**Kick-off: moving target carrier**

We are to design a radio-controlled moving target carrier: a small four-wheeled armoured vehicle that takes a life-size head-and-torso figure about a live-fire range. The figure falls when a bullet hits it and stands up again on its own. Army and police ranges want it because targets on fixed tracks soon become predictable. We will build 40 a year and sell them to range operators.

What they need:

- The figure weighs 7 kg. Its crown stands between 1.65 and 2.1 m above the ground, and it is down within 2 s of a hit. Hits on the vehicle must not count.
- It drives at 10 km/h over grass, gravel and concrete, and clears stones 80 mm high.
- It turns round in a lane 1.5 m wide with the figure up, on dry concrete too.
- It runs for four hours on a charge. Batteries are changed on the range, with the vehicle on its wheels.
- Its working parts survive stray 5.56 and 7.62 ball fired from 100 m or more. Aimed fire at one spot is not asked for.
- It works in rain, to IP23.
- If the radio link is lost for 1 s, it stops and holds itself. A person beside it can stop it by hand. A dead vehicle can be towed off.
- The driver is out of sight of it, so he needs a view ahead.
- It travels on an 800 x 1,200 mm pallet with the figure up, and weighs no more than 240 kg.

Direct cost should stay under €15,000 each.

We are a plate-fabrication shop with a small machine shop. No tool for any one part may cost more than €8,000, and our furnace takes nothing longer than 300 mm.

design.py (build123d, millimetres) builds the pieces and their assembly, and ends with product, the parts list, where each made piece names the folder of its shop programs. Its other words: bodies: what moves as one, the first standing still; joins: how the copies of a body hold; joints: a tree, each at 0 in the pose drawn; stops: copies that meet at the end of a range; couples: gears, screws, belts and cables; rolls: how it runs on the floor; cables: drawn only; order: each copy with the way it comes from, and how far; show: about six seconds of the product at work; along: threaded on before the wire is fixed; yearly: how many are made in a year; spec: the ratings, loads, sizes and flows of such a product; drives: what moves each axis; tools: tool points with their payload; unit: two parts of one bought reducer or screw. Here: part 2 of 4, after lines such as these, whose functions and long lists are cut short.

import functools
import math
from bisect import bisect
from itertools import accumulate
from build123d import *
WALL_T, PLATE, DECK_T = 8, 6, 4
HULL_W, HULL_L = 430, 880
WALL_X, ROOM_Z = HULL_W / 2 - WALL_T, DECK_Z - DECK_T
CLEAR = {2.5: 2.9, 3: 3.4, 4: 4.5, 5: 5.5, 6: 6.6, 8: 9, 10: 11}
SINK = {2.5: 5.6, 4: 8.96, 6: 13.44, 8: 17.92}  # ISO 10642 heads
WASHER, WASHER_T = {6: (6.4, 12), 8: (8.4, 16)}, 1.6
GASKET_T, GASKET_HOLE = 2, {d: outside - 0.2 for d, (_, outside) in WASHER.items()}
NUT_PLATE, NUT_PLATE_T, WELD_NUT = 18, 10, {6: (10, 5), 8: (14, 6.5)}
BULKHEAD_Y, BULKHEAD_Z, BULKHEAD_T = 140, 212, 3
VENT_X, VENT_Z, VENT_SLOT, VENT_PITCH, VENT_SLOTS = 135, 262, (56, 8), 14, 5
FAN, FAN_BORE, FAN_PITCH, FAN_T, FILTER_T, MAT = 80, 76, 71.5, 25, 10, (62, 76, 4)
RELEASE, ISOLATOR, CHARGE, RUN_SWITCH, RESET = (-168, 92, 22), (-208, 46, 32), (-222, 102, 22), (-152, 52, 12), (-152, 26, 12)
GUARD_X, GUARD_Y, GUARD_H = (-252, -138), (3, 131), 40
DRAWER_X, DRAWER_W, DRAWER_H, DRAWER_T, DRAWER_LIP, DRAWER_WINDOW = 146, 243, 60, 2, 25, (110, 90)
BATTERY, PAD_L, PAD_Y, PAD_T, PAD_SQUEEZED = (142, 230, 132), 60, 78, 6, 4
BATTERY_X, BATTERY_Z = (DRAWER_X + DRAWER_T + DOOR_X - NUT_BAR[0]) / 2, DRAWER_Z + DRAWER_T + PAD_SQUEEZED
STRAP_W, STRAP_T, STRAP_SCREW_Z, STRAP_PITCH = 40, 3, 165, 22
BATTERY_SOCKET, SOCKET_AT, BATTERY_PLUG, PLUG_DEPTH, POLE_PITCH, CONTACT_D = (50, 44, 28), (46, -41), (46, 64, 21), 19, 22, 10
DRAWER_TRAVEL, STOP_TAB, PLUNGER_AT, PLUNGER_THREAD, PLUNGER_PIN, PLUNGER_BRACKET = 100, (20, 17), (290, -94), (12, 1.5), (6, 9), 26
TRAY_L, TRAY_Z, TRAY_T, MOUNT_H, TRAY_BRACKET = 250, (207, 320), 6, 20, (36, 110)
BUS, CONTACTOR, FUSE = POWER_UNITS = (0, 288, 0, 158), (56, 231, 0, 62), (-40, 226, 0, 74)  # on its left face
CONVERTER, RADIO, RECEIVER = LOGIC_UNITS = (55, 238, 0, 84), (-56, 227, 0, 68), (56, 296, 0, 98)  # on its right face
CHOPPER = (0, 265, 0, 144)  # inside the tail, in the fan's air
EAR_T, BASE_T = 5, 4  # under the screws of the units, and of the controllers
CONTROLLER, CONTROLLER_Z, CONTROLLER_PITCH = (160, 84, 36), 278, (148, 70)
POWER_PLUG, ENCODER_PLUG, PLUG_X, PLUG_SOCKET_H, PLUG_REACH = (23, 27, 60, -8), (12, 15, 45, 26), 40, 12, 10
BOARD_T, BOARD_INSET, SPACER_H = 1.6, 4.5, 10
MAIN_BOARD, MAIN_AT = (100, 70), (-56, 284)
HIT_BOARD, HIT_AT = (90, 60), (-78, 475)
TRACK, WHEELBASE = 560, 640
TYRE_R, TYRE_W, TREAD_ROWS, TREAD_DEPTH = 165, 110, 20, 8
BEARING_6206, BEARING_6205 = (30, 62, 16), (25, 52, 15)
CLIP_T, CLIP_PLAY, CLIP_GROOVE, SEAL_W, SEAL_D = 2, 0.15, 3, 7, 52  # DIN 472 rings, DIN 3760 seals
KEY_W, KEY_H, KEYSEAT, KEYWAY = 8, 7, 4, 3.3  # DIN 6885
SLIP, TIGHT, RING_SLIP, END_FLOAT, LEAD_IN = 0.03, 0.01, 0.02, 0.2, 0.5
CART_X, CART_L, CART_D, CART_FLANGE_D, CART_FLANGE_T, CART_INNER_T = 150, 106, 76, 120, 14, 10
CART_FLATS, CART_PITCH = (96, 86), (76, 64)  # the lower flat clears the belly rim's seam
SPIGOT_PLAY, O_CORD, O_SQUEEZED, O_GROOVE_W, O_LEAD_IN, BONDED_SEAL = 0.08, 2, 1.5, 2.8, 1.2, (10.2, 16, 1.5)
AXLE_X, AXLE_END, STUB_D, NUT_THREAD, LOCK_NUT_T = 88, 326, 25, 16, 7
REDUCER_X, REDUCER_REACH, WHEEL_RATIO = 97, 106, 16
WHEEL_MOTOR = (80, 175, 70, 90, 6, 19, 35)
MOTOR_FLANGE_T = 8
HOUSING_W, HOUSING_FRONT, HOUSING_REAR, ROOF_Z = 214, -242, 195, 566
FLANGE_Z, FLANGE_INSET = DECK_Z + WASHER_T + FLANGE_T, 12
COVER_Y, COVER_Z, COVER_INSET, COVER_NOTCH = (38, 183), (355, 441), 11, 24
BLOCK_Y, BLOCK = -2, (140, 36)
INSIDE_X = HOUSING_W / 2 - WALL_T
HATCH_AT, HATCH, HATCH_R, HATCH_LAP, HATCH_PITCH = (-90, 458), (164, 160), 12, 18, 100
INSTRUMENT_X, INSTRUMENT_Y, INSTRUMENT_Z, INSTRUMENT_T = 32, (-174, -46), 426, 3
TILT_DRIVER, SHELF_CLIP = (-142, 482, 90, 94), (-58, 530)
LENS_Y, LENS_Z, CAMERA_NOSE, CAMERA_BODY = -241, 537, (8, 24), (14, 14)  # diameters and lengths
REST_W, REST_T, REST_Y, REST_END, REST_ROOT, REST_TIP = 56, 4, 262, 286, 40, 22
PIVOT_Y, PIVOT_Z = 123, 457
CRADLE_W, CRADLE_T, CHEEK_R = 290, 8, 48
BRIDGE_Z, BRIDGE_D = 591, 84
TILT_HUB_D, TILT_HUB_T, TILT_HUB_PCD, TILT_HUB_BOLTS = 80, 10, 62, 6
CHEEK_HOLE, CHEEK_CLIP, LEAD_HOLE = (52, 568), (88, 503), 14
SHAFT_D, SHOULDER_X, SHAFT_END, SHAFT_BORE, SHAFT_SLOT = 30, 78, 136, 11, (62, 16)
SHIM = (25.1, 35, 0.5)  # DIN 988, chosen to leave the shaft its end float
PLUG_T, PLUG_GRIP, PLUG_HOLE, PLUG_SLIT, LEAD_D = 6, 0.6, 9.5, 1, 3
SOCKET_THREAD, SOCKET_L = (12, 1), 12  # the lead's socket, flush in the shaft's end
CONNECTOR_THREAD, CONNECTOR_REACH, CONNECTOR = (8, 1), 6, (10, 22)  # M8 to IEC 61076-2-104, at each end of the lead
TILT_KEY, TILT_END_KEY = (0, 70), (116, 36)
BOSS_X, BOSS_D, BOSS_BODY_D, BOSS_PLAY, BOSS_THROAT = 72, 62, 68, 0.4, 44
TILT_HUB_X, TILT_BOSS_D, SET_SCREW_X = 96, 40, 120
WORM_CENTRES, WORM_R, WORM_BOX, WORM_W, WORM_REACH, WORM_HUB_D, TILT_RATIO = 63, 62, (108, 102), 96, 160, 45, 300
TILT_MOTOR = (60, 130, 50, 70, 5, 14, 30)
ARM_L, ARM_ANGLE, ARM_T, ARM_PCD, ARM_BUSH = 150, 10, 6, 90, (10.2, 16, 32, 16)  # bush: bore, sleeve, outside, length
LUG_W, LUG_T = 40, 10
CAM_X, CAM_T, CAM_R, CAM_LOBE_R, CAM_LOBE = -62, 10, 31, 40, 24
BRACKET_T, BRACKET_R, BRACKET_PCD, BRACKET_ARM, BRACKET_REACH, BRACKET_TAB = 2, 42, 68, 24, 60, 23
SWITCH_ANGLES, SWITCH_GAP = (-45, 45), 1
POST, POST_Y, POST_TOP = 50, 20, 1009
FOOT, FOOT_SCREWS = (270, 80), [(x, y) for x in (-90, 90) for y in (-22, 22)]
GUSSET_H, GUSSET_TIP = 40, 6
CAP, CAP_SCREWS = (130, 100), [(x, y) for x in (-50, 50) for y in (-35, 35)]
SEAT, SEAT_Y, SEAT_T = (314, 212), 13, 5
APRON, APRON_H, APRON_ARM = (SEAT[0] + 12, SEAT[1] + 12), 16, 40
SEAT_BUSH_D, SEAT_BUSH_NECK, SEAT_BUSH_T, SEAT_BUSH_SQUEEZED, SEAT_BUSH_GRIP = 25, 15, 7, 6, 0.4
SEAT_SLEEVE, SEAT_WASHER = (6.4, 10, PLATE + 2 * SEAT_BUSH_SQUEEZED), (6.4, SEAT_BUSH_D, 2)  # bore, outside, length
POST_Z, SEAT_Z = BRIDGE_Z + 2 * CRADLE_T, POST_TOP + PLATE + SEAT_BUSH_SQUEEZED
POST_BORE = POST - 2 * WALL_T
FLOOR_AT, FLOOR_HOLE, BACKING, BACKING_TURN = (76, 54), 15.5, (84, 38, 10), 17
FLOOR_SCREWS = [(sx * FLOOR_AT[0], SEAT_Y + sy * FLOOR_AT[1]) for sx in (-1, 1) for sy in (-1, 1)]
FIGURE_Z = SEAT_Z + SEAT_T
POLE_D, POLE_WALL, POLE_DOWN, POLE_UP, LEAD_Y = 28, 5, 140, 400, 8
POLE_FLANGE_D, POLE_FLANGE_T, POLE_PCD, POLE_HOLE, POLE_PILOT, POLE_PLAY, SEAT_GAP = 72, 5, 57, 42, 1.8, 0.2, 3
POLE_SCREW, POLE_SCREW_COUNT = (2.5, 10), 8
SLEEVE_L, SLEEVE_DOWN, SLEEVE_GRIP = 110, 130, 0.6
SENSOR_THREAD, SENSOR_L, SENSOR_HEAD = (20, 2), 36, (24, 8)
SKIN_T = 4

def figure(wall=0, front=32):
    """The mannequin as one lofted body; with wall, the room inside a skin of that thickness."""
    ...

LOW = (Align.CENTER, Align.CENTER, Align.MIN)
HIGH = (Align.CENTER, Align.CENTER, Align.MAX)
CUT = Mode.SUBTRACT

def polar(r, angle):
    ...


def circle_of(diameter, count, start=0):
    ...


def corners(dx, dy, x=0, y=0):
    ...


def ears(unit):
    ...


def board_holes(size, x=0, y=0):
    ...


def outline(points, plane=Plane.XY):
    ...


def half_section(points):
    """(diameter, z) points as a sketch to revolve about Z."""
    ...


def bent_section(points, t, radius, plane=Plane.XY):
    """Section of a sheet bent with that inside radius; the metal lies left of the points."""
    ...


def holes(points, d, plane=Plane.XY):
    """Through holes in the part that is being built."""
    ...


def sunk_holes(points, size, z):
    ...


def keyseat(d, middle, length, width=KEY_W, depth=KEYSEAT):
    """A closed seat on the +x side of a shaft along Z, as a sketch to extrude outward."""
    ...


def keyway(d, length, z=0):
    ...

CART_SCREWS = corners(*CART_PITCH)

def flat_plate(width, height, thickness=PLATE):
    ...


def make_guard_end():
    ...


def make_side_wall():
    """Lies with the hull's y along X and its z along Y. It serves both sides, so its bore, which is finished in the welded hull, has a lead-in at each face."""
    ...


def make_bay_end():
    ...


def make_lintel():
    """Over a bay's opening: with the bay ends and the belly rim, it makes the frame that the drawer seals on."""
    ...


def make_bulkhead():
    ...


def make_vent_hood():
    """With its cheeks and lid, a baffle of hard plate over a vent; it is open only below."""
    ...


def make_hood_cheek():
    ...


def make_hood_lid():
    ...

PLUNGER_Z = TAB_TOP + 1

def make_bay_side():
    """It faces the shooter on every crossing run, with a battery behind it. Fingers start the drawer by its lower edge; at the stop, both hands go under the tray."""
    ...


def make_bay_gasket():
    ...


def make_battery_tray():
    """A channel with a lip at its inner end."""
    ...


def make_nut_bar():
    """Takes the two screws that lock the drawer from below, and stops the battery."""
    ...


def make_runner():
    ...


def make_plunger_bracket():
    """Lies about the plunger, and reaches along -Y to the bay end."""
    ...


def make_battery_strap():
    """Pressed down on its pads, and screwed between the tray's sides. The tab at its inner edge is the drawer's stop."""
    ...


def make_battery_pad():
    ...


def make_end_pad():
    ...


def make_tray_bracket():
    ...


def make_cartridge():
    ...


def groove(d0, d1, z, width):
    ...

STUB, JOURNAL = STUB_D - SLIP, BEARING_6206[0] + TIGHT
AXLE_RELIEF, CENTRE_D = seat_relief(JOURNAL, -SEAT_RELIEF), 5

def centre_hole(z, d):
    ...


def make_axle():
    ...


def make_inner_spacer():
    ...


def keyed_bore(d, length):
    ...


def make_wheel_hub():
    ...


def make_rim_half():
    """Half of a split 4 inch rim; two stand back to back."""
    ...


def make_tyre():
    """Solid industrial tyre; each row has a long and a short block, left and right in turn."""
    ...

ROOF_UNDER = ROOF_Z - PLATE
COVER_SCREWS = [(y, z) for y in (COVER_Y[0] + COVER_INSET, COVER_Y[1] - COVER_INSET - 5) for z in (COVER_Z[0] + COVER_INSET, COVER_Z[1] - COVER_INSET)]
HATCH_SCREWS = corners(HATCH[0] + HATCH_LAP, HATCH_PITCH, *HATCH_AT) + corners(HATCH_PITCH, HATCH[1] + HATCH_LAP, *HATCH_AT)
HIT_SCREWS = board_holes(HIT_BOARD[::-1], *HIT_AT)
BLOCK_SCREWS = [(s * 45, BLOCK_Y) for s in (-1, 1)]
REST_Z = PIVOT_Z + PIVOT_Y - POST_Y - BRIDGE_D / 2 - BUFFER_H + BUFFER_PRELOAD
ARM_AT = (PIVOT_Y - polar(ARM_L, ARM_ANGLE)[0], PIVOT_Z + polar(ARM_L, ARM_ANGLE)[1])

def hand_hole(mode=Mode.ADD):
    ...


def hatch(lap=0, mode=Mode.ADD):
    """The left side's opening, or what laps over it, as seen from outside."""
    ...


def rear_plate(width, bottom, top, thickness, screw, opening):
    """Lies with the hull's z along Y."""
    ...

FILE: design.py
def make_rear_gasket():
    return rear_plate(HOUSING_W, FLANGE_Z + 1, ROOF_Z, GASKET_T, GASKET_HOLE[6], True)


def make_rear_cover():
    return rear_plate(HOUSING_W, FLANGE_Z + 1, ROOF_Z, WALL_T, CLEAR[6], False)


def make_rest_bracket():
    """A channel with tapered webs; it bears the slip clutch's torque and the mannequin's weight, 2.4 kN at the buffer."""
    root = REST_Z - REST_ROOT
    profile = [(REST_W / 2, root), (REST_W / 2, REST_Z), (-REST_W / 2, REST_Z), (-REST_W / 2, root)]
    with BuildPart() as bracket:
        extrude(bent_section(profile, REST_T, REST_T, Plane.XZ.offset(-HOUSING_REAR)), REST_END - HOUSING_REAR, dir=(0, 1, 0))
        extrude(outline([(HOUSING_REAR, root), (REST_END, root), (REST_END, REST_Z - REST_TIP)], Plane.YZ), REST_W, both=True, mode=CUT)
        holes([(0, REST_Y)], CLEAR[8])
    return bracket.part


def cover_plan():
    with BuildSketch() as plan:
        with Locations((sum(COVER_Y) / 2, sum(COVER_Z) / 2)):
            RectangleRounded(COVER_Y[1] - COVER_Y[0], COVER_Z[1] - COVER_Z[0], 3)
        with Locations((PIVOT_Y, PIVOT_Z)):
            Circle(COVER_NOTCH, mode=CUT)
    return plan.sketch


def make_side_gasket():
    with BuildPart() as gasket:
        with BuildSketch():
            add(cover_plan())
            hand_hole(CUT)
        extrude(amount=GASKET_T)
        holes(COVER_SCREWS, GASKET_HOLE[6])
    return gasket.part


def make_right_side_cover():
    with BuildPart() as cover:
        extrude(cover_plan(), WALL_T)
        sunk_holes(COVER_SCREWS, 6, WALL_T)
    return cover.part


def make_hatch_gasket():
    with BuildPart() as gasket:
        with BuildSketch():
            hatch(HATCH_LAP)
            hatch(mode=CUT)
        extrude(amount=GASKET_T)
        holes([(-y, z) for y, z in HATCH_SCREWS], GASKET_HOLE[6])
    return gasket.part


def make_left_side_cover():
    """Behind it a hand and a straight driver reach every plug and screw on the instrument shelf."""
    with BuildPart() as cover:
        with BuildSketch():
            hatch(HATCH_LAP)
        extrude(amount=WALL_T)
        sunk_holes([(-y, z) for y, z in HATCH_SCREWS], 6, WALL_T)
    return cover.part


def make_instrument_shelf():
    """Lies with the hull's y along X and its z along Y."""
    with BuildPart() as shelf:
        with BuildSketch() as plan:
            with Locations((sum(INSTRUMENT_Y) / 2, (INSTRUMENT_Z + ROOF_UNDER) / 2)):
                Rectangle(INSTRUMENT_Y[1] - INSTRUMENT_Y[0], ROOF_UNDER - INSTRUMENT_Z)
            chamfer(plan.vertices().sort_by_distance((INSTRUMENT_Y[0], ROOF_UNDER))[0], 28)  # passes the slope and its seam
        extrude(amount=INSTRUMENT_T)
        holes([*ears(TILT_DRIVER), SHELF_CLIP], 4)
        holes(HIT_SCREWS, 3)
    return shelf.part


def make_arm_lug():
    """Lies with the hull's y along X and its z along Y, about the torque arm's bolt."""
    with BuildPart() as lug:
        with BuildSketch():
            Circle(LUG_W / 2)
            Rectangle(LUG_W, ROOF_UNDER - ARM_AT[1], align=(Align.CENTER, Align.MIN))
        extrude(amount=LUG_T)
        holes([(0, 0)], 10)
    return lug.part


# ---------------------------------------------------------------- tilt joint

BOSS_L, BOSS_FACE = HOUSING_W / 2 - BOSS_X, INSIDE_X - BOSS_X
BOSS_SHOULDER = SHOULDER_X - BOSS_X - END_FLOAT
BOSS_CLIP = SHOULDER_X - BOSS_X + BEARING_6205[2] + END_FLOAT
BOSS_OUTER = [(BOSS_D - 1, BOSS_L), (BOSS_D, BOSS_L - LEAD_IN), (BOSS_D, BOSS_FACE), (BOSS_BODY_D, BOSS_FACE)]
BOSS_INNER = [(BOSS_BODY_D - 2, 0), (BOSS_BODY_D, 1)]
BOSS_SEAT = BEARING_6205[1] + RING_SLIP
BOSS_BORE = [(BOSS_SEAT + 2 * LEAD_IN, BOSS_L), (BOSS_SEAT, BOSS_L - LEAD_IN), (BOSS_SEAT, BOSS_SHOULDER), (BOSS_THROAT, BOSS_SHOULDER), (BOSS_THROAT, 0)]


def make_bearing_boss():
    """Welded into the housing's side; the seats, shoulders and grooves of the two are then cut in line. Each bearing floats 0.2 either way."""
    with BuildPart() as boss:
        revolve(half_section([*BOSS_INNER, *BOSS_OUTER[::-1], *BOSS_BORE]), Axis.Z)
        revolve(groove(SEAL_D - 1, SEAL_D + CLIP_GROOVE, BOSS_CLIP, CLIP_T + CLIP_PLAY), Axis.Z, mode=CUT)
    return boss.part


SHAFT_SEAT, SHAFT_SHOULDER, SHAFT_SEAT_END = STUB_D + TIGHT, SHOULDER_X - SHIM[2], SHOULDER_X + BEARING_6205[2] + 1
SHAFT_HALF = [(STUB - 2, SHAFT_END), (STUB, SHAFT_END - 1), (STUB, SHAFT_SEAT_END + 2), (SHAFT_SEAT, SHAFT_SEAT_END), (SHAFT_SEAT, SHAFT_SHOULDER),
              (SHAFT_D - SLIP - 1, SHAFT_SHOULDER), (SHAFT_D - SLIP, SHAFT_SHOULDER - LEAD_IN)]
SHAFT_BORE_END = SHAFT_SLOT[0] - SHAFT_SLOT[1] / 2 + 2
SHAFT_TAP_END = SHAFT_END - SOCKET_L - 2 * SOCKET_THREAD[1]
SHAFT_KEYS = [(SHAFT_D, *TILT_KEY), (STUB_D, *TILT_END_KEY), (STUB_D, -TILT_END_KEY[0], TILT_END_KEY[1])]


def make_tilt_shaft():
    """Bored at its right end, with a slot into the bore, for the socket of the hit sensor's lead and its tail."""
    tip = SHAFT_BORE / 2 / math.tan(math.radians(70))
    with BuildPart() as shaft:
        revolve(half_section([(0, -SHAFT_END), *[(d, -z) for d, z in SHAFT_HALF], *SHAFT_HALF[::-1],
                              (SOCKET_THREAD[0], SHAFT_END), (SOCKET_THREAD[0], SHAFT_TAP_END), (SHAFT_BORE, SHAFT_TAP_END),
                              (SHAFT_BORE, SHAFT_BORE_END), (0, SHAFT_BORE_END - tip)]), Axis.Z)
        centre_hole(-SHAFT_END, CENTRE_D)
        for key in SHAFT_KEYS:
            extrude(keyseat(*key), KEY_H, mode=CUT)
        extrude(keyseat(SHAFT_D, *SHAFT_SLOT, depth=SHAFT_D / 2), SHAFT_D, mode=CUT)
    return shaft.part


TILT_HUB_L = CRADLE_W / 2 - CRADLE_T - TILT_HUB_X
TILT_HUB_NECK = TILT_HUB_L - TILT_HUB_T
TILT_HUB_SCREWS = circle_of(TILT_HUB_PCD, TILT_HUB_BOLTS)
TILT_HUB_INNER = [(TILT_BOSS_D - SLIP - 2, 0), (TILT_BOSS_D - SLIP, 2), (TILT_BOSS_D - SLIP, TILT_HUB_NECK), (TILT_HUB_D - 1, TILT_HUB_NECK), (TILT_HUB_D, TILT_HUB_NECK + LEAD_IN)]
TILT_HUB_OUTER = [(TILT_HUB_D - 2, TILT_HUB_L), (TILT_HUB_D, TILT_HUB_L - 1)]


def make_tilt_hub():
    """Lies behind the cheek. It is pushed 2 in on its key while the cradle is lowered; the screws draw it out, and the set screw locks it."""
    with BuildPart() as hub:
        revolve(half_section([*TILT_HUB_INNER, *TILT_HUB_OUTER[::-1], *keyed_bore(STUB_D, TILT_HUB_L)]), Axis.Z)
        keyway(STUB_D, TILT_HUB_L)
        holes(TILT_HUB_SCREWS, 6)
        with Locations(Plane((0, 0, SET_SCREW_X - TILT_HUB_X), z_dir=(-1, 0, 0))):
            Cylinder(6 / 2, TILT_BOSS_D, align=LOW, mode=CUT)
    return hub.part


def hub_cap(hole=0):
    """Hard plate outside the cheek, under the heads of the hub's screws."""
    with BuildPart() as cap:
        with BuildSketch():
            Circle(TILT_HUB_D / 2)
        extrude(amount=PLATE)
        holes(TILT_HUB_SCREWS, CLEAR[6])
        if hole:
            holes([(0, 0)], hole)
    return cap.part


def make_lead_cap():
    return hub_cap(STUB_D)


def make_blind_cap():
    return hub_cap()


def make_lead_plug():
    """Slit, so that it goes over the lead once the connector is tight, and comes out first; pressed into the cap, it closes on the connector."""
    with BuildPart() as plug:
        with BuildSketch():
            Circle(STUB_D / 2 + PLUG_GRIP)
            Circle(PLUG_HOLE / 2, mode=CUT)
            Rectangle(STUB_D, PLUG_SLIT, align=(Align.MIN, Align.CENTER), mode=CUT)
        extrude(amount=PLUG_T)
    return plug.part


def make_switch_cam():
    """The lobe points along X; a set screw opposite passes through the reducer's hub and locks both on the shaft."""
    with BuildPart() as cam:
        with BuildSketch():
            Circle(CAM_LOBE_R)
            Polygon((0, 0), polar(2 * CAM_LOBE_R, -CAM_LOBE / 2), polar(2 * CAM_LOBE_R, CAM_LOBE / 2), align=None, mode=Mode.INTERSECT)
            Circle(CAM_R)
        extrude(amount=CAM_T)
        holes([(0, 0)], WORM_HUB_D + 0.3)
        with Locations(Plane((0, 0, CAM_T / 2), z_dir=(-1, 0, 0))):
            Cylinder(5 / 2, CAM_R + 1, align=LOW, mode=CUT)
    return cam.part


BRACKET_SCREWS = circle_of(BRACKET_PCD, 4)
SWITCH_H = -CAM_X - WORM_W / 2


def make_switch_bracket():
    arm = [(BRACKET_R - 10, 0), (BRACKET_REACH, 0), (BRACKET_REACH, BRACKET_TAB)]
    with BuildPart() as bracket:
        Cylinder(BRACKET_R, BRACKET_T, align=LOW)
        for angle in SWITCH_ANGLES:
            upright = Plane((0, 0, 0), x_dir=(*polar(1, angle), 0), z_dir=(*polar(1, angle - 90), 0))
            extrude(bent_section(arm, BRACKET_T, BRACKET_T, upright), BRACKET_ARM / 2, both=True)
            with Locations(Plane((0, 0, SWITCH_H), z_dir=(*polar(1, angle), 0))):
                Cylinder(8.4 / 2, BRACKET_REACH + 1, align=LOW, mode=CUT)
        holes([(0, 0)], WORM_HUB_D + 3)
        holes(BRACKET_SCREWS, CLEAR[5])
    return bracket.part

# ---------------------------------------------------------------- cradle, post and mannequin

def from_pivot(y, z):
    return y - PIVOT_Y, z - PIVOT_Z


def make_cheek():
    """Lies with the hull's y along X and its z along Y, about the pivot."""
    tops = [from_pivot(POST_Y + s * BRIDGE_D / 2, BRIDGE_Z) for s in (-1, 1)]
    touch = [polar(CHEEK_R, math.degrees(math.atan2(z, y) - s * math.acos(CHEEK_R / math.hypot(y, z)))) for s, (y, z) in zip((-1, 1), tops)]
    with BuildPart() as cheek:
        with BuildSketch():
            with BuildLine():
                Polyline(touch[1], tops[1], tops[0], touch[0])
                ThreePointArc(touch[0], (0, -CHEEK_R), touch[1])
            make_face()
        extrude(amount=CRADLE_T, dir=(0, 0, 1))
        holes([(0, 0)], STUB_D)  # passes the key for the lead's connector
        holes(TILT_HUB_SCREWS, CLEAR[6])
        holes([from_pivot(*CHEEK_HOLE)], LEAD_HOLE)
        holes([from_pivot(*CHEEK_CLIP)], CLEAR[4])
    return cheek.part


def make_bridge():
    with BuildPart() as bridge:
        with BuildSketch():
            Rectangle(CRADLE_W, BRIDGE_D)
        extrude(amount=CRADLE_T)
        holes(FOOT_SCREWS, CLEAR[8])
        holes([(0, LEAD_Y)], LEAD_HOLE)
    return bridge.part


def make_post_foot():
    with BuildPart() as foot:
        with BuildSketch():
            RectangleRounded(*FOOT, 4)
        extrude(amount=CRADLE_T)
        sunk_holes(FOOT_SCREWS, 8, CRADLE_T)
        holes([(0, LEAD_Y)], LEAD_HOLE + 6)  # clears the bridge's grommet
    return foot.part


def make_gusset():
    length = (FOOT[0] - POST) / 2 - 2
    with BuildPart() as gusset:
        with BuildSketch():
            Polygon((0, 0), (length, 0), (length, GUSSET_TIP), (0, GUSSET_H), align=None)
        extrude(amount=PLATE)
    return gusset.part


def make_post():
    """One of four strips of hard plate that shield the hit sensor and its lead. Each laps half over the next, and the seams fill the corners."""
    with BuildPart() as strip:
        with BuildSketch():
            with Locations((-POST_BORE / 2, 0)):
                Rectangle(POST_BORE + WALL_T / 2, POST_TOP - POST_Z, align=Align.MIN)
        extrude(amount=WALL_T)
    return strip.part


def make_post_cap():
    with BuildPart() as cap:
        with BuildSketch():
            RectangleRounded(*CAP, 10)
            Rectangle(APRON[0] + 2 * WALL_T, APRON_ARM)
            with Locations((0, SEAT_Y)):
                Rectangle(APRON_ARM, APRON[1] + 2 * WALL_T)
        extrude(amount=PLATE)
        holes([(0, 0)], POST_BORE + 1)
        holes(CAP_SCREWS, SEAT_BUSH_NECK)
    return cap.part


def make_long_apron_plate():
    """Before and behind the seat; each plate of the apron laps over the next."""
    return flat_plate(APRON[0] + WALL_T, APRON_H, WALL_T)


def make_short_apron_plate():
    return flat_plate(APRON[1] + WALL_T, APRON_H, WALL_T)


def make_seat_plate():
    """An oval of four arcs."""
    a, b, end_r = SEAT[0] / 2, SEAT[1] / 2, 82
    side_r = ((a - end_r) ** 2 + b ** 2 - end_r ** 2) / (2 * (b - end_r))
    x, y = polar(end_r, math.degrees(math.atan2(side_r - b, a - end_r)))
    x += a - end_r
    with BuildPart() as seat:
        with BuildSketch(Pos(0, SEAT_Y)):
            with BuildLine():
                for s in (-1, 1):
                    ThreePointArc((s * x, -y), (s * a, 0), (s * x, y))
                    ThreePointArc((-x, s * y), (0, s * b), (x, s * y))
            make_face()
        extrude(amount=SEAT_T, dir=(0, 0, 1))
        holes([(0, 0)], POLE_FLANGE_D + 2 * SEAT_GAP)
        holes(FLOOR_SCREWS, CLEAR[6])
        sunk_holes(CAP_SCREWS, 6, SEAT_T)
    return seat.part


POLE_SCREWS = circle_of(POLE_PCD, POLE_SCREW_COUNT)
POLE_TAP_L = SENSOR_L + 2 * SENSOR_THREAD[1]
POLE_FLANGE = [(POLE_HOLE - POLE_PLAY - 2, SKIN_T), (POLE_HOLE - POLE_PLAY, SKIN_T - 1), (POLE_HOLE - POLE_PLAY, 0), (POLE_FLANGE_D, 0), (POLE_FLANGE_D, -POLE_FLANGE_T)]


def make_pole():
    with BuildPart() as pole:
        Cylinder(POLE_D / 2, POLE_DOWN + POLE_UP, align=LOW)
        Cylinder(POLE_D / 2 - POLE_WALL, POLE_DOWN + POLE_UP, align=LOW, mode=CUT)
        Cylinder(SENSOR_THREAD[0] / 2, POLE_TAP_L, align=LOW, mode=CUT)
    return pole.part


def make_pole_flange():
    """Lies under the mannequin's floor, at z = 0, with its hub in the floor's hole."""
    with BuildPart() as flange:
        revolve(half_section([(POLE_D, SKIN_T), *POLE_FLANGE, (POLE_D, -POLE_FLANGE_T)]), Axis.Z)
        with Locations(*[Plane((x, y, -POLE_FLANGE_T), z_dir=(0, 0, -1)) for x, y in POLE_SCREWS]):
            CounterSinkHole(CLEAR[POLE_SCREW[0]] / 2, SINK[POLE_SCREW[0]] / 2, counter_sink_angle=90)
    return flange.part


def make_mannequin():
    with BuildPart() as skin:
        add(figure())
        add(figure(SKIN_T), mode=CUT)
        Cylinder(POLE_HOLE / 2, 4 * SKIN_T, mode=CUT)
        for points, d in ((FLOOR_SCREWS, FLOOR_HOLE), (POLE_SCREWS, POLE_PILOT)):
            with Locations(*points):
                Cylinder(d / 2, 4 * SKIN_T, mode=CUT)
    return skin.part


BACKING_PLACES = [Pos(x, y, SKIN_T) * Rot(0, 0, -math.copysign(BACKING_TURN, x * (y - SEAT_Y))) for x, y in FLOOR_SCREWS]


def make_backing_plate():
    """Narrow enough to go in through the floor's hole for the pole."""
    with BuildPart() as plate:
        with BuildSketch():
            SlotOverall(*BACKING[:2])
        extrude(amount=BACKING[2])
        holes([(0, 0)], 6)
    return plate.part


def make_foam_core():
    """Poured into the skin over the backing plates, which greased screws hold meanwhile, and round a former, which leaves a tight socket for the pole."""
    with BuildPart() as core:
        add(figure(SKIN_T))
        Cylinder(POLE_D / 2 - 1, POLE_UP, align=LOW, mode=CUT)
        with BuildSketch(*[Plane(place).offset(-1) for place in BACKING_PLACES]):
            SlotOverall(*BACKING[:2])
        extrude(amount=BACKING[2] + 1, mode=CUT)
    return core.part


# ---------------------------------------------------------------- bought parts

HEX_KEY = {3: 2.5, 4: 3, 5: 4, 6: 5, 8: 6, 10: 8}
CAP_HEAD = {3: 5.5, 4: 7, 5: 8.5, 6: 10, 8: 13, 10: 16}
BUTTON_HEAD = {4: 7.6, 5: 9.5, 6: 10.5, 8: 14, 10: 17.5}
FLANGE_HEAD = {8: (18, 1.2, 2.8, 8.1)}  # DIN 6921: the flange's diameter, its thickness at the edge and at the root, and the head's height
# Nuts as (across flats, height)
LOCK_NUT = {4: (7, 3.8), 6: (10, 5.2), 8: (13, 6.8), 16: (24, 14.8)}
PANEL_NUT = {8: (13, 4), 12: (17, 4), 22: (27, 5), 32: (36, 5)}


def hexagon(flats, z=0):
    with BuildSketch(Plane.XY.offset(z)) as sketch:
        RegularPolygon(flats / 2, 6, major_radius=False)
    return sketch.sketch


def screw(standard, d, length):
    shank = [(0, -length), (d - 1, -length), (d, 0.5 - length)]
    if standard == "ISO4762":
        top, socket = d, HEX_KEY[d]
        head = [(d, 0), (CAP_HEAD[d], 0), (CAP_HEAD[d], 0.9 * d), (CAP_HEAD[d] - 0.2 * d, top)]
    elif standard == "ISO7380":
        top, socket, across = 0.55 * d, 0.62 * d, BUTTON_HEAD[d]
        head = [(d, 0), (across, 0), (across, 0.15 * top), (0.9 * across, 0.45 * top), (0.7 * across, 0.78 * top), (0.45 * across, top)]
    elif standard == "ISO10642":
        top, socket, head = 0, 0.64 * d, [(d, (d - SINK[d]) / 2), (SINK[d], 0)]
    elif standard == "ISO4026":
        top, socket, head = 0, d / 2, [(d, 0)]
    else:
        across, edge, top, height = FLANGE_HEAD[d]
        socket, head = 0, [(d, 0), (across, 0), (across, edge), (1.5 * d, top)]
    with BuildPart() as part:
        revolve(half_section([*shank, *head, (0, top)]), Axis.Z)
        if socket:
            extrude(hexagon(socket, top), -0.35 * d, mode=CUT)
        else:
            extrude(hexagon(LOCK_NUT[d][0]), height)
    return part.part


def nut(d, flats, height, collar=0):
    with BuildPart() as part:
        extrude(hexagon(flats), height)
        if collar:
            Cylinder(0.45 * flats, height + collar, align=LOW)
        Hole(d / 2)
    return part.part


def nyloc(d):
    return nut(d, *LOCK_NUT[d], 0.3 * d)


def weld_nut(d):
    flats, height = WELD_NUT[d]
    with BuildPart() as part:
        Box(flats, flats, height, align=LOW)
        holes([(0, 0)], d)
    return part.part


def turned(points):
    with BuildPart() as part:
        revolve(half_section(points), Axis.Z)
    return part.part


def bearing_rings(bore, outside, width):
    """The balls and seals are drawn as part of the outer ring"""
    land, seal, middle = bore + 0.32 * (outside - bore), outside - 0.3 * (outside - bore), width / 2
    inner = [(bore, LEAD_IN), (bore + 2 * LEAD_IN, 0), (land, 0), (land, middle - 3), (land - 3, middle - 1)]
    outer = [(land - 2.9, middle - 0.95), (land + 0.1, middle - 2.95), (land + 0.1, 0.5), (seal, 0.5), (seal, 0), (outside - 2 * LEAD_IN, 0), (outside, LEAD_IN)]
    return [turned(half + [(d, width - z) for d, z in half[::-1]]) for half in (inner, outer)]


def lip_seal(shaft):
    """The lip is at z = 0, the closed back outward."""
    return turned([(shaft - 0.3, 1), (shaft + 3, 1), (shaft + 4, SEAL_W - 2), (SEAL_D - 4, SEAL_W - 2), (SEAL_D - 4, 0), (SEAL_D + 0.2, 0),
                   (SEAL_D + 0.2, SEAL_W), (shaft + 1, SEAL_W), (shaft - 0.3, 3)])


def circlip(bore):
    with BuildPart() as clip:
        Cylinder((bore + CLIP_GROOVE) / 2, CLIP_T, align=LOW)
        Hole(bore / 2 - 3.5)
        Box(bore, 16, CLIP_T, align=(Align.MIN, Align.CENTER, Align.MIN), mode=CUT)
    return clip.part


def km_nut():
    with BuildPart() as part:
        revolve(half_section([(30, 0), (45, 0), (45, LOCK_NUT_T - 2), (38, LOCK_NUT_T), (30, LOCK_NUT_T)]), Axis.Z)
        with PolarLocations(22.5, 4):
            Box(4, 5, LOCK_NUT_T, align=LOW, mode=CUT)
    return part.part


def o_ring(groove_d):
    with BuildPart() as ring:
        Torus((groove_d + O_CORD) / 2, O_CORD / 2)
    return ring.part


def key(d, middle, length):
    """Drawn where it lies in its shaft."""
    with BuildPart() as part:
        extrude(keyseat(d, middle, length), KEY_H)
    return part.part


def grommet(hole, panel, bore):
    return turned([(bore, -3), (hole, -3), (hole + 2.4, 0), (hole, 0), (hole, panel), (hole + 2.4, panel), (hole, panel + 3), (bore, panel + 3)])


def motor_holes(motor):
    return circle_of(motor[3], 4, 45)


def motor_sockets(motor):
    """The outlets of the power and the encoder lead, which look along +z."""
    return [(motor[0] / 2 + 10, y, 50 - motor[1]) for y in (12, -12)]


def servo_case(motor):
    """Flange, stator, brake and encoder cap; the shaft points along +z."""
    frame, length, pilot, circle, bolt, shaft, _ = motor
    notch = circle / 2 * math.sqrt(0.5) - CAP_HEAD[bolt] / 2 - 1.5
    with BuildPart() as case:
        with BuildSketch():
            RectangleRounded(frame, frame, 4)
        extrude(amount=-MOTOR_FLANGE_T)
        holes(motor_holes(motor), CLEAR[bolt])
        for start, end, less in ((MOTOR_FLANGE_T, length - 62, 0), (length - 62, length - 60, 3), (length - 60, length - 20, 0), (length - 20, length, 6)):
            with BuildSketch(Plane.XY.offset(-start)):
                Rectangle(frame - less, frame - less)
                with GridLocations(2 * notch + frame, 2 * notch + frame, 2, 2):
                    RectangleRounded(frame, frame, 5, mode=CUT)
            extrude(amount=start - end)
        Cylinder(pilot / 2, 3, align=LOW)
        with Locations(*[(x - 2, y, z) for x, y, z in motor_sockets(motor)]):
            Box(20, 16, 26, align=HIGH)
        revolve(half_section(rotor_outline(motor, 0.1) + [(shaft + 0.1, 4), (0, 4)]), Axis.Z, mode=CUT)
    return case.part


def rotor_outline(motor, gap=0):
    frame, length, *_, shaft, _ = motor
    steps = [(shaft, 12 - length), (shaft, 36 - length), (0.7 * frame, 36 - length), (0.7 * frame, 42 - length), (shaft, 42 - length),
             (shaft, 68 - length), (0.55 * frame, 68 - length), (0.55 * frame, -20), (shaft, -20)]
    ends = (-1, -1, -1, 1, 1, -1, -1, 1, 1)
    return [(0, 12 - length - gap)] + [(d + gap, z + way * gap) for (d, z), way in zip(steps, ends)]


def servo_rotor(motor):
    """Keyed shaft with its magnets and brake disc."""
    *_, shaft, reach = motor
    with BuildPart() as rotor:
        revolve(half_section(rotor_outline(motor) + [(shaft, reach - LEAD_IN), (shaft - 2 * LEAD_IN, reach), (0, reach)]), Axis.Z)
        with Locations((0, 0, 8)):
            Box(shaft / 2 + 2, round(shaft / 3), reach - 11, align=(Align.MIN, Align.CENTER, Align.MIN))
    return rotor.part


REDUCER_FACE, REDUCER_FLANGE_T, ADAPTER_T = CART_X - REDUCER_X, 10, 14
TOWARD_MOTOR = Plane((0, 0, 0), x_dir=(0, 0, 1), z_dir=(1, 0, 0))
WORM_LINE = Plane((0, -WORM_CENTRES, 0), x_dir=(0, 0, 1), z_dir=(-1, 0, 0))


def adapter(motor, reach, line):
    """The reducer's square flange for that motor."""
    with BuildPart() as flange:
        with BuildSketch(Plane.XY.offset(reach)):
            RectangleRounded(motor[0], motor[0], 4)
        extrude(amount=-ADAPTER_T)
        holes(motor_holes(motor), motor[4])
        with Locations((0, 0, reach)):
            Cylinder(motor[2] / 2, 3.5, align=HIGH, mode=CUT)
    return line * flange.part


def pinion_outline(gap=0):
    return [(0, 21.5 - gap), (17 + gap, 21.5 - gap), (26 + gap, 33 - gap), (26 + gap, 36 - gap), (30 + gap, 36 - gap), (30 + gap, 56 - gap),
            (48 + gap, 56 - gap), (48 + gap, 68 + gap), (30 + gap, 68 + gap), (30 + gap, REDUCER_REACH - 4 + 10 * gap)]


def reducer_case():
    """Right-angle bevel-planetary reducer: output along Z, motor along X."""
    with BuildPart() as case:
        revolve(half_section([(0, -45), (70, -45), (84, -38), (84, REDUCER_FACE), (BEARING_6206[1] - SLIP, REDUCER_FACE),
                              (BEARING_6206[1] - SLIP, REDUCER_FACE + 4), (50, REDUCER_FACE + 4), (50, REDUCER_FACE), (0, REDUCER_FACE)]), Axis.Z)
        with BuildSketch(Plane.XY.offset(REDUCER_FACE)):
            RectangleRounded(*CART_FLATS, 10)
        extrude(amount=-REDUCER_FLANGE_T)
        holes(CART_SCREWS, 6)
        add(TOWARD_MOTOR * turned([(0, 0), (54, 0), (54, 48), (76, 48), (76, REDUCER_REACH - ADAPTER_T), (0, REDUCER_REACH - ADAPTER_T)]))
        add(adapter(WHEEL_MOTOR, REDUCER_REACH, TOWARD_MOTOR))
        revolve(half_section([(0, -46), (40.1, -46), (40.1, -16), (70, -16), (70, 22.1), (40.1, 22.1), (40.1, 60), (0, 60)]), Axis.Z, mode=CUT)
        add(TOWARD_MOTOR * turned(pinion_outline(0.1) + [(0, REDUCER_REACH - 3)]), mode=CUT)
    return case.part


def reducer_output():
    """It floats endwise on the axle's key, so that only the cartridge locates the axle."""
    with BuildPart() as output:
        revolve(half_section([(STUB_D, -45), (40, -45), (40, -15.9), (50, -15.9), (50, -12), (40, -12), (40, 9), (44, 9.8), (67, 14.4), (67, 22), (40, 22),
                              (40, REDUCER_FACE - 1), (STUB_D, REDUCER_FACE - 1)]), Axis.Z)
        keyway(STUB_D, REDUCER_FACE + 45, -45)
    return output.part


def input_shaft(section, motor, reach, keyway_at):
    """A reducer's input, with a keyed socket for the motor's shaft."""
    *_, shaft, length = motor
    with BuildPart() as part:
        revolve(half_section(section + [(shaft, reach - 4), (shaft, reach - length - 1), (0, reach - length - 1)]), Axis.Z)
        with Locations(Pos(0, 0, reach) * Rot(0, 0, keyway_at)):
            Box(shaft / 2 + 2.3, round(shaft / 3), length, align=(Align.MIN, Align.CENTER, Align.MAX), mode=CUT)
    return part.part


def reducer_input():
    return input_shaft(pinion_outline(), WHEEL_MOTOR, REDUCER_REACH, 180)


def worm_outline(gap=0):
    return [(0, -50 - gap), (20 + gap, -50 - gap), (20 + gap, -22 - gap), (30 + gap, -22 - gap), (30 + gap, 22 + gap), (20 + gap, 22 + gap), (20 + gap, 92 - gap),
            (40 + gap, 92 - gap), (40 + gap, 108 + gap), (24 + gap, 108 + gap), (24 + gap, WORM_REACH - 4 + 10 * gap)]


WHEEL_D, ARM_SCREWS = 2 * WORM_CENTRES - 32, circle_of(ARM_PCD, 4, 45 - ARM_ANGLE)
ARM_EYE = (*polar(ARM_L, 180 - ARM_ANGLE), ARM_T / 2)


def worm_case():
    """Size 63 worm reducer with a planetary input stage: output along Z, motor along -X, worm at -Y."""
    bore, room = WORM_HUB_D + 0.1, WHEEL_D + 3
    with BuildPart() as case:
        with BuildSketch():
            Circle(WORM_R)
            Rectangle(*WORM_BOX, align=(Align.CENTER, Align.MAX))
        extrude(amount=WORM_W / 2, both=True)
        add(WORM_LINE * turned([(0, 0), (54, 0), (54, 76), (66, 76), (66, 86), (58, 86), (58, WORM_REACH - ADAPTER_T), (0, WORM_REACH - ADAPTER_T)]))
        add(adapter(TILT_MOTOR, WORM_REACH, WORM_LINE))
        revolve(half_section([(0, -WORM_W), (bore, -WORM_W), (bore, -12.1), (room, -12.1), (room, 12.1), (bore, 12.1), (bore, WORM_W), (0, WORM_W)]), Axis.Z, mode=CUT)
        add(WORM_LINE * turned(worm_outline(0.1) + [(0, WORM_REACH - 3)]), mode=CUT)
        with Locations(*[(x, y, WORM_W / 2) for x, y in ARM_SCREWS]):
            Cylinder(8 / 2, 16, align=HIGH, mode=CUT)
        with Locations(*[(x, y, -WORM_W / 2) for x, y in BRACKET_SCREWS]):
            Cylinder(5 / 2, 11, align=LOW, mode=CUT)
    return case.part


def worm_output():
    """Hollow shaft and wheel, with the slip clutch between them."""
    left, right = CAM_X - CAM_T / 2 - 2, WORM_W / 2 + 3
    with BuildPart() as output:
        revolve(half_section([(SHAFT_D, left), (WORM_HUB_D, left), (WORM_HUB_D, -12), (WHEEL_D, -12), (WHEEL_D, 12), (WORM_HUB_D, 12), (WORM_HUB_D, right), (SHAFT_D, right)]), Axis.Z)
        keyway(SHAFT_D, right - left, left)
        with Locations(Plane((0, 0, CAM_X), z_dir=(*polar(1, 180 - SWITCH_ANGLES[0]), 0))):
            Cylinder(CLEAR[5] / 2, WORM_HUB_D, align=LOW, mode=CUT)
    return output.part


def torque_arm():
    """Lies on the reducer's right face, about its output."""
    root, tip = ARM_PCD / 2 + 10, ARM_BUSH[2] / 2 + 4
    with BuildPart() as arm:
        with BuildSketch(Rot(0, 0, 180 - ARM_ANGLE)):
            Circle(root)
            Polygon((0, -root + 10), (ARM_L, -tip + 2), (ARM_L, tip - 2), (0, root - 10), align=None)
        extrude(amount=ARM_T)
        with Locations(ARM_EYE):
            Cylinder(tip, ARM_BUSH[3] - 2)
        holes([(0, 0)], WORM_HUB_D + 15)
        holes([ARM_EYE[:2]], ARM_BUSH[2])
        holes(ARM_SCREWS, CLEAR[8])
    return arm.part


def worm_input():
    return input_shaft(worm_outline(), TILT_MOTOR, WORM_REACH, 180)


STUD_H, BUS_PITCH, BUS_STUDS = 8, 24, 6
PLUG_AT = (SOCKET_AT[0], SOCKET_AT[1] + BATTERY_SOCKET[1] / 2 - PLUG_DEPTH + BATTERY_PLUG[1] / 2, BATTERY[2] + BATTERY_SOCKET[2] / 2)
BATTERY_POLES = [(PLUG_AT[0] + s * POLE_PITCH / 2, SOCKET_AT[1] + BATTERY_SOCKET[1] / 2, PLUG_AT[2]) for s in (-1, 1)]  # plus, minus


def battery():
    """Its keyed socket stands on top by the drawer's front, and lies wholly outside the hull when the drawer is at its stop."""
    with BuildPart() as pack:
        with BuildSketch():
            RectangleRounded(*BATTERY[:2], 8)
        extrude(amount=BATTERY[2])
        with Locations((*SOCKET_AT, BATTERY[2])):
            Box(*BATTERY_SOCKET, align=LOW)
        with Locations(PLUG_AT):
            add(battery_plug(), mode=CUT)
    return pack.part


def battery_plug():
    """Two cut corners key it; in each of its two chambers a lead meets a contact of the battery."""
    with BuildPart() as plug:
        Box(*BATTERY_PLUG)
        chamfer(plug.edges().filter_by(Axis.Y).group_by(Axis.Z)[-1], 3)
        holes(circle_of(POLE_PITCH, 2), CONTACT_D, Plane.XZ)
    return plug.part


PLUNGER_H, PLUNGER_KNOB = 22, (20, 14)


def plunger_body():
    """Screws down along -z to its hexagon; its end is z = 0."""
    with BuildPart() as body:
        Cylinder(PLUNGER_THREAD[0] / 2, PLUNGER_H, align=LOW)
        extrude(hexagon(14, PLATE), 6)
        holes([(0, 0)], PLUNGER_PIN[0] + 0.1)
    return body.part


def plunger_pin():
    (pin, stroke), (knob, height) = PLUNGER_PIN, PLUNGER_KNOB
    return turned([(0, -stroke), (pin - 1, -stroke), (pin, 0.5 - stroke), (pin, PLUNGER_H), (12, PLUNGER_H), (12, PLUNGER_H + 6), (knob, PLUNGER_H + height - 4),
                   (knob - 2, PLUNGER_H + height), (0, PLUNGER_H + height)])


def grid(names, columns, dx, dy):
    """Terminals in two rows."""
    return {name: (dx * (k % columns - (columns - 1) / 2), dy * (0.5 - k // columns)) for k, name in enumerate(names)}


# Units on two ears: (length, width, height) and their terminals
UNITS = {
    CONVERTER: ((70, 60, 30), {"+": (24, -18), "-": (24, 6), "out": (-27, 12)}),
    RADIO: ((56, 40, 20), {"data": (-18, 8), "video": (18, 8), "antenna": (0, -10), "second": (18, -10)}),
    RECEIVER: ((84, 46, 26), grid(("tilt", "stop", "reset", "antenna", "board", "front", "feedback", "rear"), 4, 20, 24) | {"second": (0, 0)}),
    CONTACTOR: ((46, 46, 36), {"in": (-BUS_PITCH / 2, 0), "out": (BUS_PITCH / 2, 0), "coil": (6, -15), "mirror": (-6, -15)}),
    FUSE: ((60, 30, 24), {"in": (20, 0), "out": (-20, 0)}),
    BUS: ((BUS_STUDS * BUS_PITCH, 60, 24), grid([f"{pole}{k}" for pole in "-+" for k in range(BUS_STUDS)], BUS_STUDS, BUS_PITCH, 30)),
    CHOPPER: ((130, 90, 50), {"+": (-40, -25), "-": (-40, 0)}),
    TILT_DRIVER: ((80, 56, 24), grid(("motor", "encoder", "link", "+", "-", "safe"), 3, 26, 28))}


def eared_unit(unit):
    (length, width, height), terminals = UNITS[unit]
    with BuildPart() as part:
        with BuildSketch():
            SlotCenterToCenter(unit[3], 14)
        extrude(amount=EAR_T)
        holes(circle_of(unit[3], 2), CLEAR[4])
        with BuildSketch():
            Circle(width / 2) if length == width else RectangleRounded(length, width, 4)
        extrude(amount=height)
        with Locations(*terminals.values()):
            Cylinder(5, height + STUD_H, align=LOW)
        if unit == BUS:  # barriers between the lugs
            Box(length, 2, height + STUD_H, align=LOW)
            with GridLocations(BUS_PITCH, 1, BUS_STUDS - 1, 1):
                Box(2, width, height + STUD_H, align=LOW)
    return part.part


CONTROLLER_PLUGS = {"+": (12, 18), "-": (-12, 18), "can": (29, 24), "safe": (-29, 24), "release": (47, 27)}


def controller():
    length, width, height = CONTROLLER
    with BuildPart() as part:
        Box(length, width, BASE_T, align=LOW)
        holes(corners(*CONTROLLER_PITCH), CLEAR[4])
        Box(length - 24, width, height, align=LOW)
        with Locations((0, 0, height)), GridLocations(12, 1, 11, 1):
            Box(6, width, 6, mode=CUT)
        with Locations(*[Plane((x, -width / 2, z), z_dir=(0, -1, 0)) for x, z in CONTROLLER_PLUGS.values()]):
            Cylinder(7, STUD_H, align=LOW)
        for size, *_, up in (POWER_PLUG, ENCODER_PLUG):
            with Locations(*[(s * PLUG_X, up, 0) for s in (-1, 1)]):
                Cylinder(size / 2, height + PLUG_SOCKET_H, align=LOW)
    return part.part


def screw_plug(size, d, length, _):
    """Its coupling nut is at z = 0, its lead at the far end."""
    return turned([(0, PLUG_REACH), (size, PLUG_REACH), (size, 0), (d, 0), (d, length / 3), (d - 2, length / 3), (d - 2, length - 8), (0.6 * d, length), (0, length)])


def fan():
    with BuildPart() as part:
        with BuildSketch():
            RectangleRounded(FAN, FAN, 4)
            Circle(FAN_BORE / 2, mode=CUT)
        extrude(amount=FAN_T)
        holes(corners(FAN_PITCH, FAN_PITCH), CLEAR[4])
        Cylinder(16, FAN_T, align=LOW)
        with PolarLocations(0, 2):
            Box(FAN - 2, 4, 2, align=LOW, rotation=(0, 0, 90))
            Box(FAN - 2, 4, 2, align=LOW)
        with PolarLocations(25, 7), Locations((0, 0, FAN_T / 2 + 1)):
            Box(21, 20, 1.2, rotation=(45, 0, 0))
    return part.part


def fan_filter():
    """Outside the tail, under its hood; the mat slides out of it downward."""
    with BuildPart() as part:
        with BuildSketch():
            RectangleRounded(FAN, FAN, 4)
            with GridLocations(1, VENT_PITCH, 1, VENT_SLOTS):
                SlotOverall(VENT_SLOT[0], VENT_PITCH - 3, mode=CUT)
        extrude(amount=FILTER_T)
        with Locations((0, (FAN - MAT[1]) / 2)):
            Box(*MAT, align=LOW, mode=CUT)
        holes(corners(FAN_PITCH, FAN_PITCH), 4)
    return part.part


BARREL = 40
ISOLATOR_BODY, ISOLATOR_NECK, ISOLATOR_STUDS, ISOLATOR_STUD_L = (64, 28), 16, 36, 20
CABLE_LUG, STUD_FUSE = (18, 10), (22, 24)  # diameter and height


def panel_part(thread, head, barrel=BARREL):
    """Goes through its panel from outside, whose face is z = 0; its terminals are at the barrel's end. The seal that it has under its head is left out"""
    return turned([(0, -barrel), (thread - 1, -barrel), (thread, 0.5 - barrel), (thread, 0), *head, (0, head[-1][1])])


def isolator():
    """Goes through the deck from below, whose underside is z = 0. Its two M10 studs have a barrier between them; the cable lugs are drawn as collars on them"""
    with BuildPart() as part:
        Cylinder(ISOLATOR_BODY[0] / 2, ISOLATOR_BODY[1], align=HIGH)
        Cylinder(ISOLATOR[2] / 2, ISOLATOR_NECK, align=LOW)
        Box(8, ISOLATOR[2] - 4, GUARD_H, align=LOW)
        with Locations((0, 0, -ISOLATOR_BODY[1])):
            Box(ISOLATOR_STUDS, 2, ISOLATOR_STUD_L, align=HIGH)
            with GridLocations(1, ISOLATOR_STUDS, 1, 2):
                Cylinder(10 / 2, ISOLATOR_STUD_L, align=HIGH)
                Cylinder(CABLE_LUG[0] / 2, CABLE_LUG[1], align=HIGH)
    return part.part


def stud_fuse():
    """Screws onto a stud in place of its nut, and bears on the lug at z = 0."""
    (d, height), depth = STUD_FUSE, ISOLATOR_STUD_L - CABLE_LUG[1] + 2
    return turned([(0, depth), (10, depth), (10, 0), (d, 0), (d, height), (0, height)])


def camera():
    """Its lens is at z = 0 and looks along -z."""
    (nose, reach), (body, length) = CAMERA_NOSE, CAMERA_BODY
    return turned([(0, 0), (nose - 1, 0), (nose, 0.5), (nose, reach), (body, reach), (body, reach + length), (0, reach + length)])


def lead_socket():
    """Its mouth is at z = 0; its tail passes along the shaft."""
    (size, _), (mouth, _) = SOCKET_THREAD, CONNECTOR_THREAD
    return turned([(0, CONNECTOR_REACH + 2), (mouth, CONNECTOR_REACH + 2), (mouth, 0), (size, 0), (size, SOCKET_L - 1), (size - 2, SOCKET_L), (0, SOCKET_L)])


def lead_connector():
    (size, _), (body, length) = CONNECTOR_THREAD, CONNECTOR
    return turned([(0, CONNECTOR_REACH), (size - 1, CONNECTOR_REACH), (size, CONNECTOR_REACH - LEAD_IN), (size, 0), (body, 0), (body, 6 - length), (2 * LEAD_D, -length), (0, -length)])


def hit_sensor():
    """Screws in along +z up to its hexagon, which holds the socket."""
    (size, _), (flats, height) = SENSOR_THREAD, SENSOR_HEAD
    with BuildPart() as part:
        revolve(half_section([(0, SENSOR_L), (size - 2, SENSOR_L), (size, SENSOR_L - 1), (size, 0), (0, 0)]), Axis.Z)
        extrude(hexagon(flats), -height)
        Cylinder(CONNECTOR_THREAD[0] / 2, height, align=HIGH, mode=CUT)
    return part.part


def pole_sleeve():
    bore, outside = POLE_D - SLEEVE_GRIP, POST_BORE + SLEEVE_GRIP
    return turned([(bore, 0), (outside - 3, 0), (outside, 4), (outside, SLEEVE_L), (bore, SLEEVE_L)])


def seat_bush():
    """Drawn free; the face of the cap that its collar bears on is z = 0, and its neck ends halfway through the cap."""
    bore, neck, bite = SEAT_SLEEVE[1] - SEAT_BUSH_GRIP, SEAT_BUSH_NECK + SEAT_BUSH_GRIP, (SEAT_BUSH_T - SEAT_BUSH_SQUEEZED) / 2
    return turned([(bore, -PLATE / 2), (neck - 2, -PLATE / 2), (neck, 1 - PLATE / 2), (neck, -bite), (SEAT_BUSH_D, -bite),
                   (SEAT_BUSH_D, SEAT_BUSH_T - bite), (bore, SEAT_BUSH_T - bite)])


def hex_spacer():
    with BuildPart() as part:
        extrude(hexagon(5.5), SPACER_H)
        Cylinder(3 / 2, 5, align=HIGH)
        with Locations((0, 0, SPACER_H)):
            Cylinder(3 / 2, 7, align=HIGH, mode=CUT)
    return part.part


BLOCK_H = BRIDGE_Z - ROOF_Z + 0.5  # preloaded

def stop_block():
    with BuildPart() as block:
        with BuildSketch():
            Rectangle(BLOCK[0] + 20, BLOCK[1] + 8)
        with BuildSketch(Plane.XY.offset(BLOCK_H)):
            Rectangle(*BLOCK)
        loft()
        with Locations(*[(x, 0, BLOCK_H) for x, _ in BLOCK_SCREWS]):
            CounterBoreHole(CLEAR[6] / 2, 7, BLOCK_H - 6)
    return block.part


CLIP_REACH, CLIP_FOOT = 8, 2


def cable_clip():
    with BuildPart() as clip:
        with BuildSketch():
            with Locations((CLIP_REACH / 2 - 2, 0)):
                Rectangle(CLIP_REACH + 5, 9)
        extrude(amount=CLIP_FOOT)
        holes([(0, 0)], CLEAR[4])
        with Locations((CLIP_REACH, 0, LEAD_D)):
            Cylinder(LEAD_D, 9, rotation=(90, 0, 0))
            Cylinder(LEAD_D / 2 + 0.1, 9, rotation=(90, 0, 0), mode=CUT)
    return clip.part


# ---------------------------------------------------------------- places

UP, DOWN, AHEAD, ASTERN = (0, 0, 1), (0, 0, -1), (0, -1, 0), (0, 1, 0)
SIDES = (1, -1)
CORNERS = {"front right": (1, -1), "front left": (-1, -1), "rear right": (1, 1), "rear left": (-1, 1)}
# Each wheel's frame: Z outward along the axle, X toward its motor
WHEELS = [Plane((0, sy * WHEELBASE / 2, TYRE_R), x_dir=(0, -sy, 0), z_dir=(sx, 0, 0)).location for sx, sy in CORNERS.values()]
REDUCERS = [wheel * Pos(0, 0, REDUCER_X) for wheel in WHEELS]
MOTORS = [reducer * Plane((REDUCER_REACH, 0, 0), x_dir=DOWN, z_dir=(-1, 0, 0)).location for reducer in REDUCERS]
# The pivot's frames, right and left: Z outward, Y up; in the keyed ones X points ahead
PIVOTS = [Plane((0, PIVOT_Y, PIVOT_Z), x_dir=(0, s, 0), z_dir=(s, 0, 0)).location for s in SIDES]
KEYED = [PIVOTS[0] * Rot(0, 0, 180), PIVOTS[1]]
TILT_MOTOR_AT = PIVOTS[0] * WORM_LINE.location * Pos(0, 0, WORM_REACH) * Rot(0, 180, 0)  # its sockets face the hatch
CAM_AT = PIVOTS[1] * Pos(0, 0, -CAM_X - CAM_T / 2) * Rot(0, 0, SWITCH_ANGLES[0])
END_SWITCHES = [PIVOTS[1] * Plane((0, 0, -CAM_X), x_dir=(*polar(1, a + 90), 0), z_dir=(*polar(1, a), 0)).location for a in SWITCH_ANGLES]
END_SWITCH_R, END_SWITCH_L = CAM_LOBE_R + SWITCH_GAP, 40
CONTROLLERS = [Rot(0, 0, turn) * Plane((0, BULKHEAD_Y + BULKHEAD_T, CONTROLLER_Z), x_dir=(-1, 0, 0), z_dir=ASTERN).location for turn in (180, 0)]
BAYS = [Rot(0, 0, turn) for turn in (0, 180)]
BATTERIES = [bay * Pos(BATTERY_X, 0, BATTERY_Z) for bay in BAYS]
PLUNGERS = [bay * Pos(*PLUNGER_AT, PLUNGER_Z) for bay in BAYS]
ARM_PLACE = PIVOTS[0] * Pos(0, 0, WORM_W / 2)
BUSH_X = (WORM_W + ARM_T - ARM_BUSH[3]) / 2
TAIL_IN = HULL_L / 2 - WALL_T
CLIP_AT = PIVOTS[0] * Pos(*from_pivot(*CHEEK_CLIP), CRADLE_W / 2) * Rot(0, 0, 35)
PIEZO_Z = FIGURE_Z - POLE_DOWN
BITE = (GASKET_T - WASHER_T) / 2


def at(x, y, z, way=UP):
    return Plane((x, y, z), z_dir=way).location if way[0] else Plane((x, y, z), x_dir=(1, 0, 0), z_dir=way).location


def lengthwise(way, x):
    """A plate drawn in the hull's y and z, standing with its underside at x."""
    return Plane((x, 0, 0), x_dir=(0, way, 0), z_dir=(way, 0, 0)).location


def hung(x, y, z, turn=0):
    return Pos(x, y, z) * Rot(180, 0, 0) * Rot(0, 0, turn)


def facing(way, x, y, z, turn=0):
    """On an upright face that looks along way * x."""
    return lengthwise(way, x) * Pos(way * y, z) * Rot(0, 0, turn)


def unit_at(unit):
    if unit == CHOPPER:
        return at(unit[0], TAIL_IN, unit[1], AHEAD)
    way = 1 if unit in LOGIC_UNITS else -1
    return facing(way, INSTRUMENT_X if unit == TILT_DRIVER else way * TRAY_T / 2, *unit[:3])


def motor_plug(k, plug):
    """On the controller, for that corner's motor."""
    sx, sy = list(CORNERS.values())[k]
    return CONTROLLERS[sy > 0] * Pos(-sx * sy * PLUG_X, plug[3], CONTROLLER[2] + PLUG_SOCKET_H - PLUG_REACH)


# On the isolator's battery side, and on its switched side
STUD_FUSES = [hung(ISOLATOR[0], ISOLATOR[1] + s * ISOLATOR_STUDS / 2, ROOM_Z - ISOLATOR_BODY[1] - CABLE_LUG[1]) for s in (-1, 1)]
CONNECTORS = [Pos(0, POST_Y, PIEZO_Z - SENSOR_HEAD[1]), KEYED[0] * hung(0, 0, SHAFT_END)]
CLIPS = [CLIP_AT, facing(-1, INSTRUMENT_X, *SHELF_CLIP, 90)]
MAIN_BOARD_AT, HIT_BOARD_AT = facing(1, TRAY_T / 2 + SPACER_H, *MAIN_AT), facing(-1, INSTRUMENT_X - SPACER_H, *HIT_AT, 90)
SPACERS = [facing(1, TRAY_T / 2, y, z) for y, z in board_holes(MAIN_BOARD, *MAIN_AT)] + [facing(-1, INSTRUMENT_X, y, z) for y, z in HIT_SCREWS]

# Screws by use: (standard, thread, length). Those in metal threads are set in thread locker, which also seals the ones that pass the shell.
SCREWS = {
    "Belly screw": ("ISO7380", 6, 10), "Tray screw": ("ISO7380", 6, 12), "Unit screw": ("ISO4762", 4, 10), "Controller screw": ("ISO4762", 4, 8),
    "Board screw": ("ISO4762", 3, 6), "Fan screw": ("ISO4762", 4, 45), "Filter screw": ("ISO4762", 4, 16), "Cartridge screw": ("ISO7380", 10, 25),
    "Reducer screw": ("ISO4762", 6, 20), "Motor screw": ("ISO4762", 6, 20), "Wheel bolt": ("DIN6921", 8, 16), "Flange screw": ("ISO4762", 8, 25),
    "Rear cover screw": ("ISO7380", 6, 16), "Side cover screw": ("ISO10642", 6, 25), "Through screw": ("ISO7380", 4, 20), "Block screw": ("ISO7380", 6, 20),
    "Gearbox screw": ("ISO7380", 8, 20), "Tilt motor screw": ("ISO4762", 5, 16), "Bracket screw": ("ISO7380", 5, 10), "Cam set screw": ("ISO4026", 5, 16),
    "Hub set screw": ("ISO4026", 6, 8), "Hub screw": ("ISO7380", 6, 25), "Clip screw": ("ISO7380", 4, 10), "Foot screw": ("ISO10642", 8, 25),
    "Seat screw": ("ISO10642", 6, 35), "Floor screw": ("ISO7380", 6, 20), "Arm bolt": ("ISO4762", 10, 25), "Drawer screw": ("ISO7380", 6, 20),
    "Strap screw": ("ISO7380", 5, DRAWER_T + STRAP_T)}  # ends flush with the strap's leg, clear of the battery

if __name__ == "__main__":
    fixing, pole_screw = {name: screw(*size) for name, size in SCREWS.items()}, screw("ISO10642", *POLE_SCREW)
    side_wall, bay_end, lintel, bulkhead, tray_bracket, guard_end = make_side_wall(), make_bay_end(), make_lintel(), make_bulkhead(), make_tray_bracket(), make_guard_end()
    hood, hood_cheek, lid = make_vent_hood(), make_hood_cheek(), make_hood_lid()
    bay_side, bay_gasket, battery_tray, nut_bar = make_bay_side(), make_bay_gasket(), make_battery_tray(), make_nut_bar()
    strap, pad, end_pad, pack, pack_plug = make_battery_strap(), make_battery_pad(), make_end_pad(), battery(), battery_plug()
    runner, plunger_bracket, plunger, pin = make_runner(), make_plunger_bracket(), plunger_body(), plunger_pin()
    cartridge, axle, wheel_hub, rim, tyre = make_cartridge(), make_axle(), make_wheel_hub(), make_rim_half(), make_tyre()
    inner_spacer, boss, tilt_hub, cheek, gusset, post = make_inner_spacer(), make_bearing_boss(), make_tilt_hub(), make_cheek(), make_gusset(), make_post()
    wheel_rings, tilt_rings = bearing_rings(*BEARING_6206), bearing_rings(*BEARING_6205)
    reducer, output, pinion, motor, rotor = reducer_case(), reducer_output(), reducer_input(), servo_case(WHEEL_MOTOR), servo_rotor(WHEEL_MOTOR)
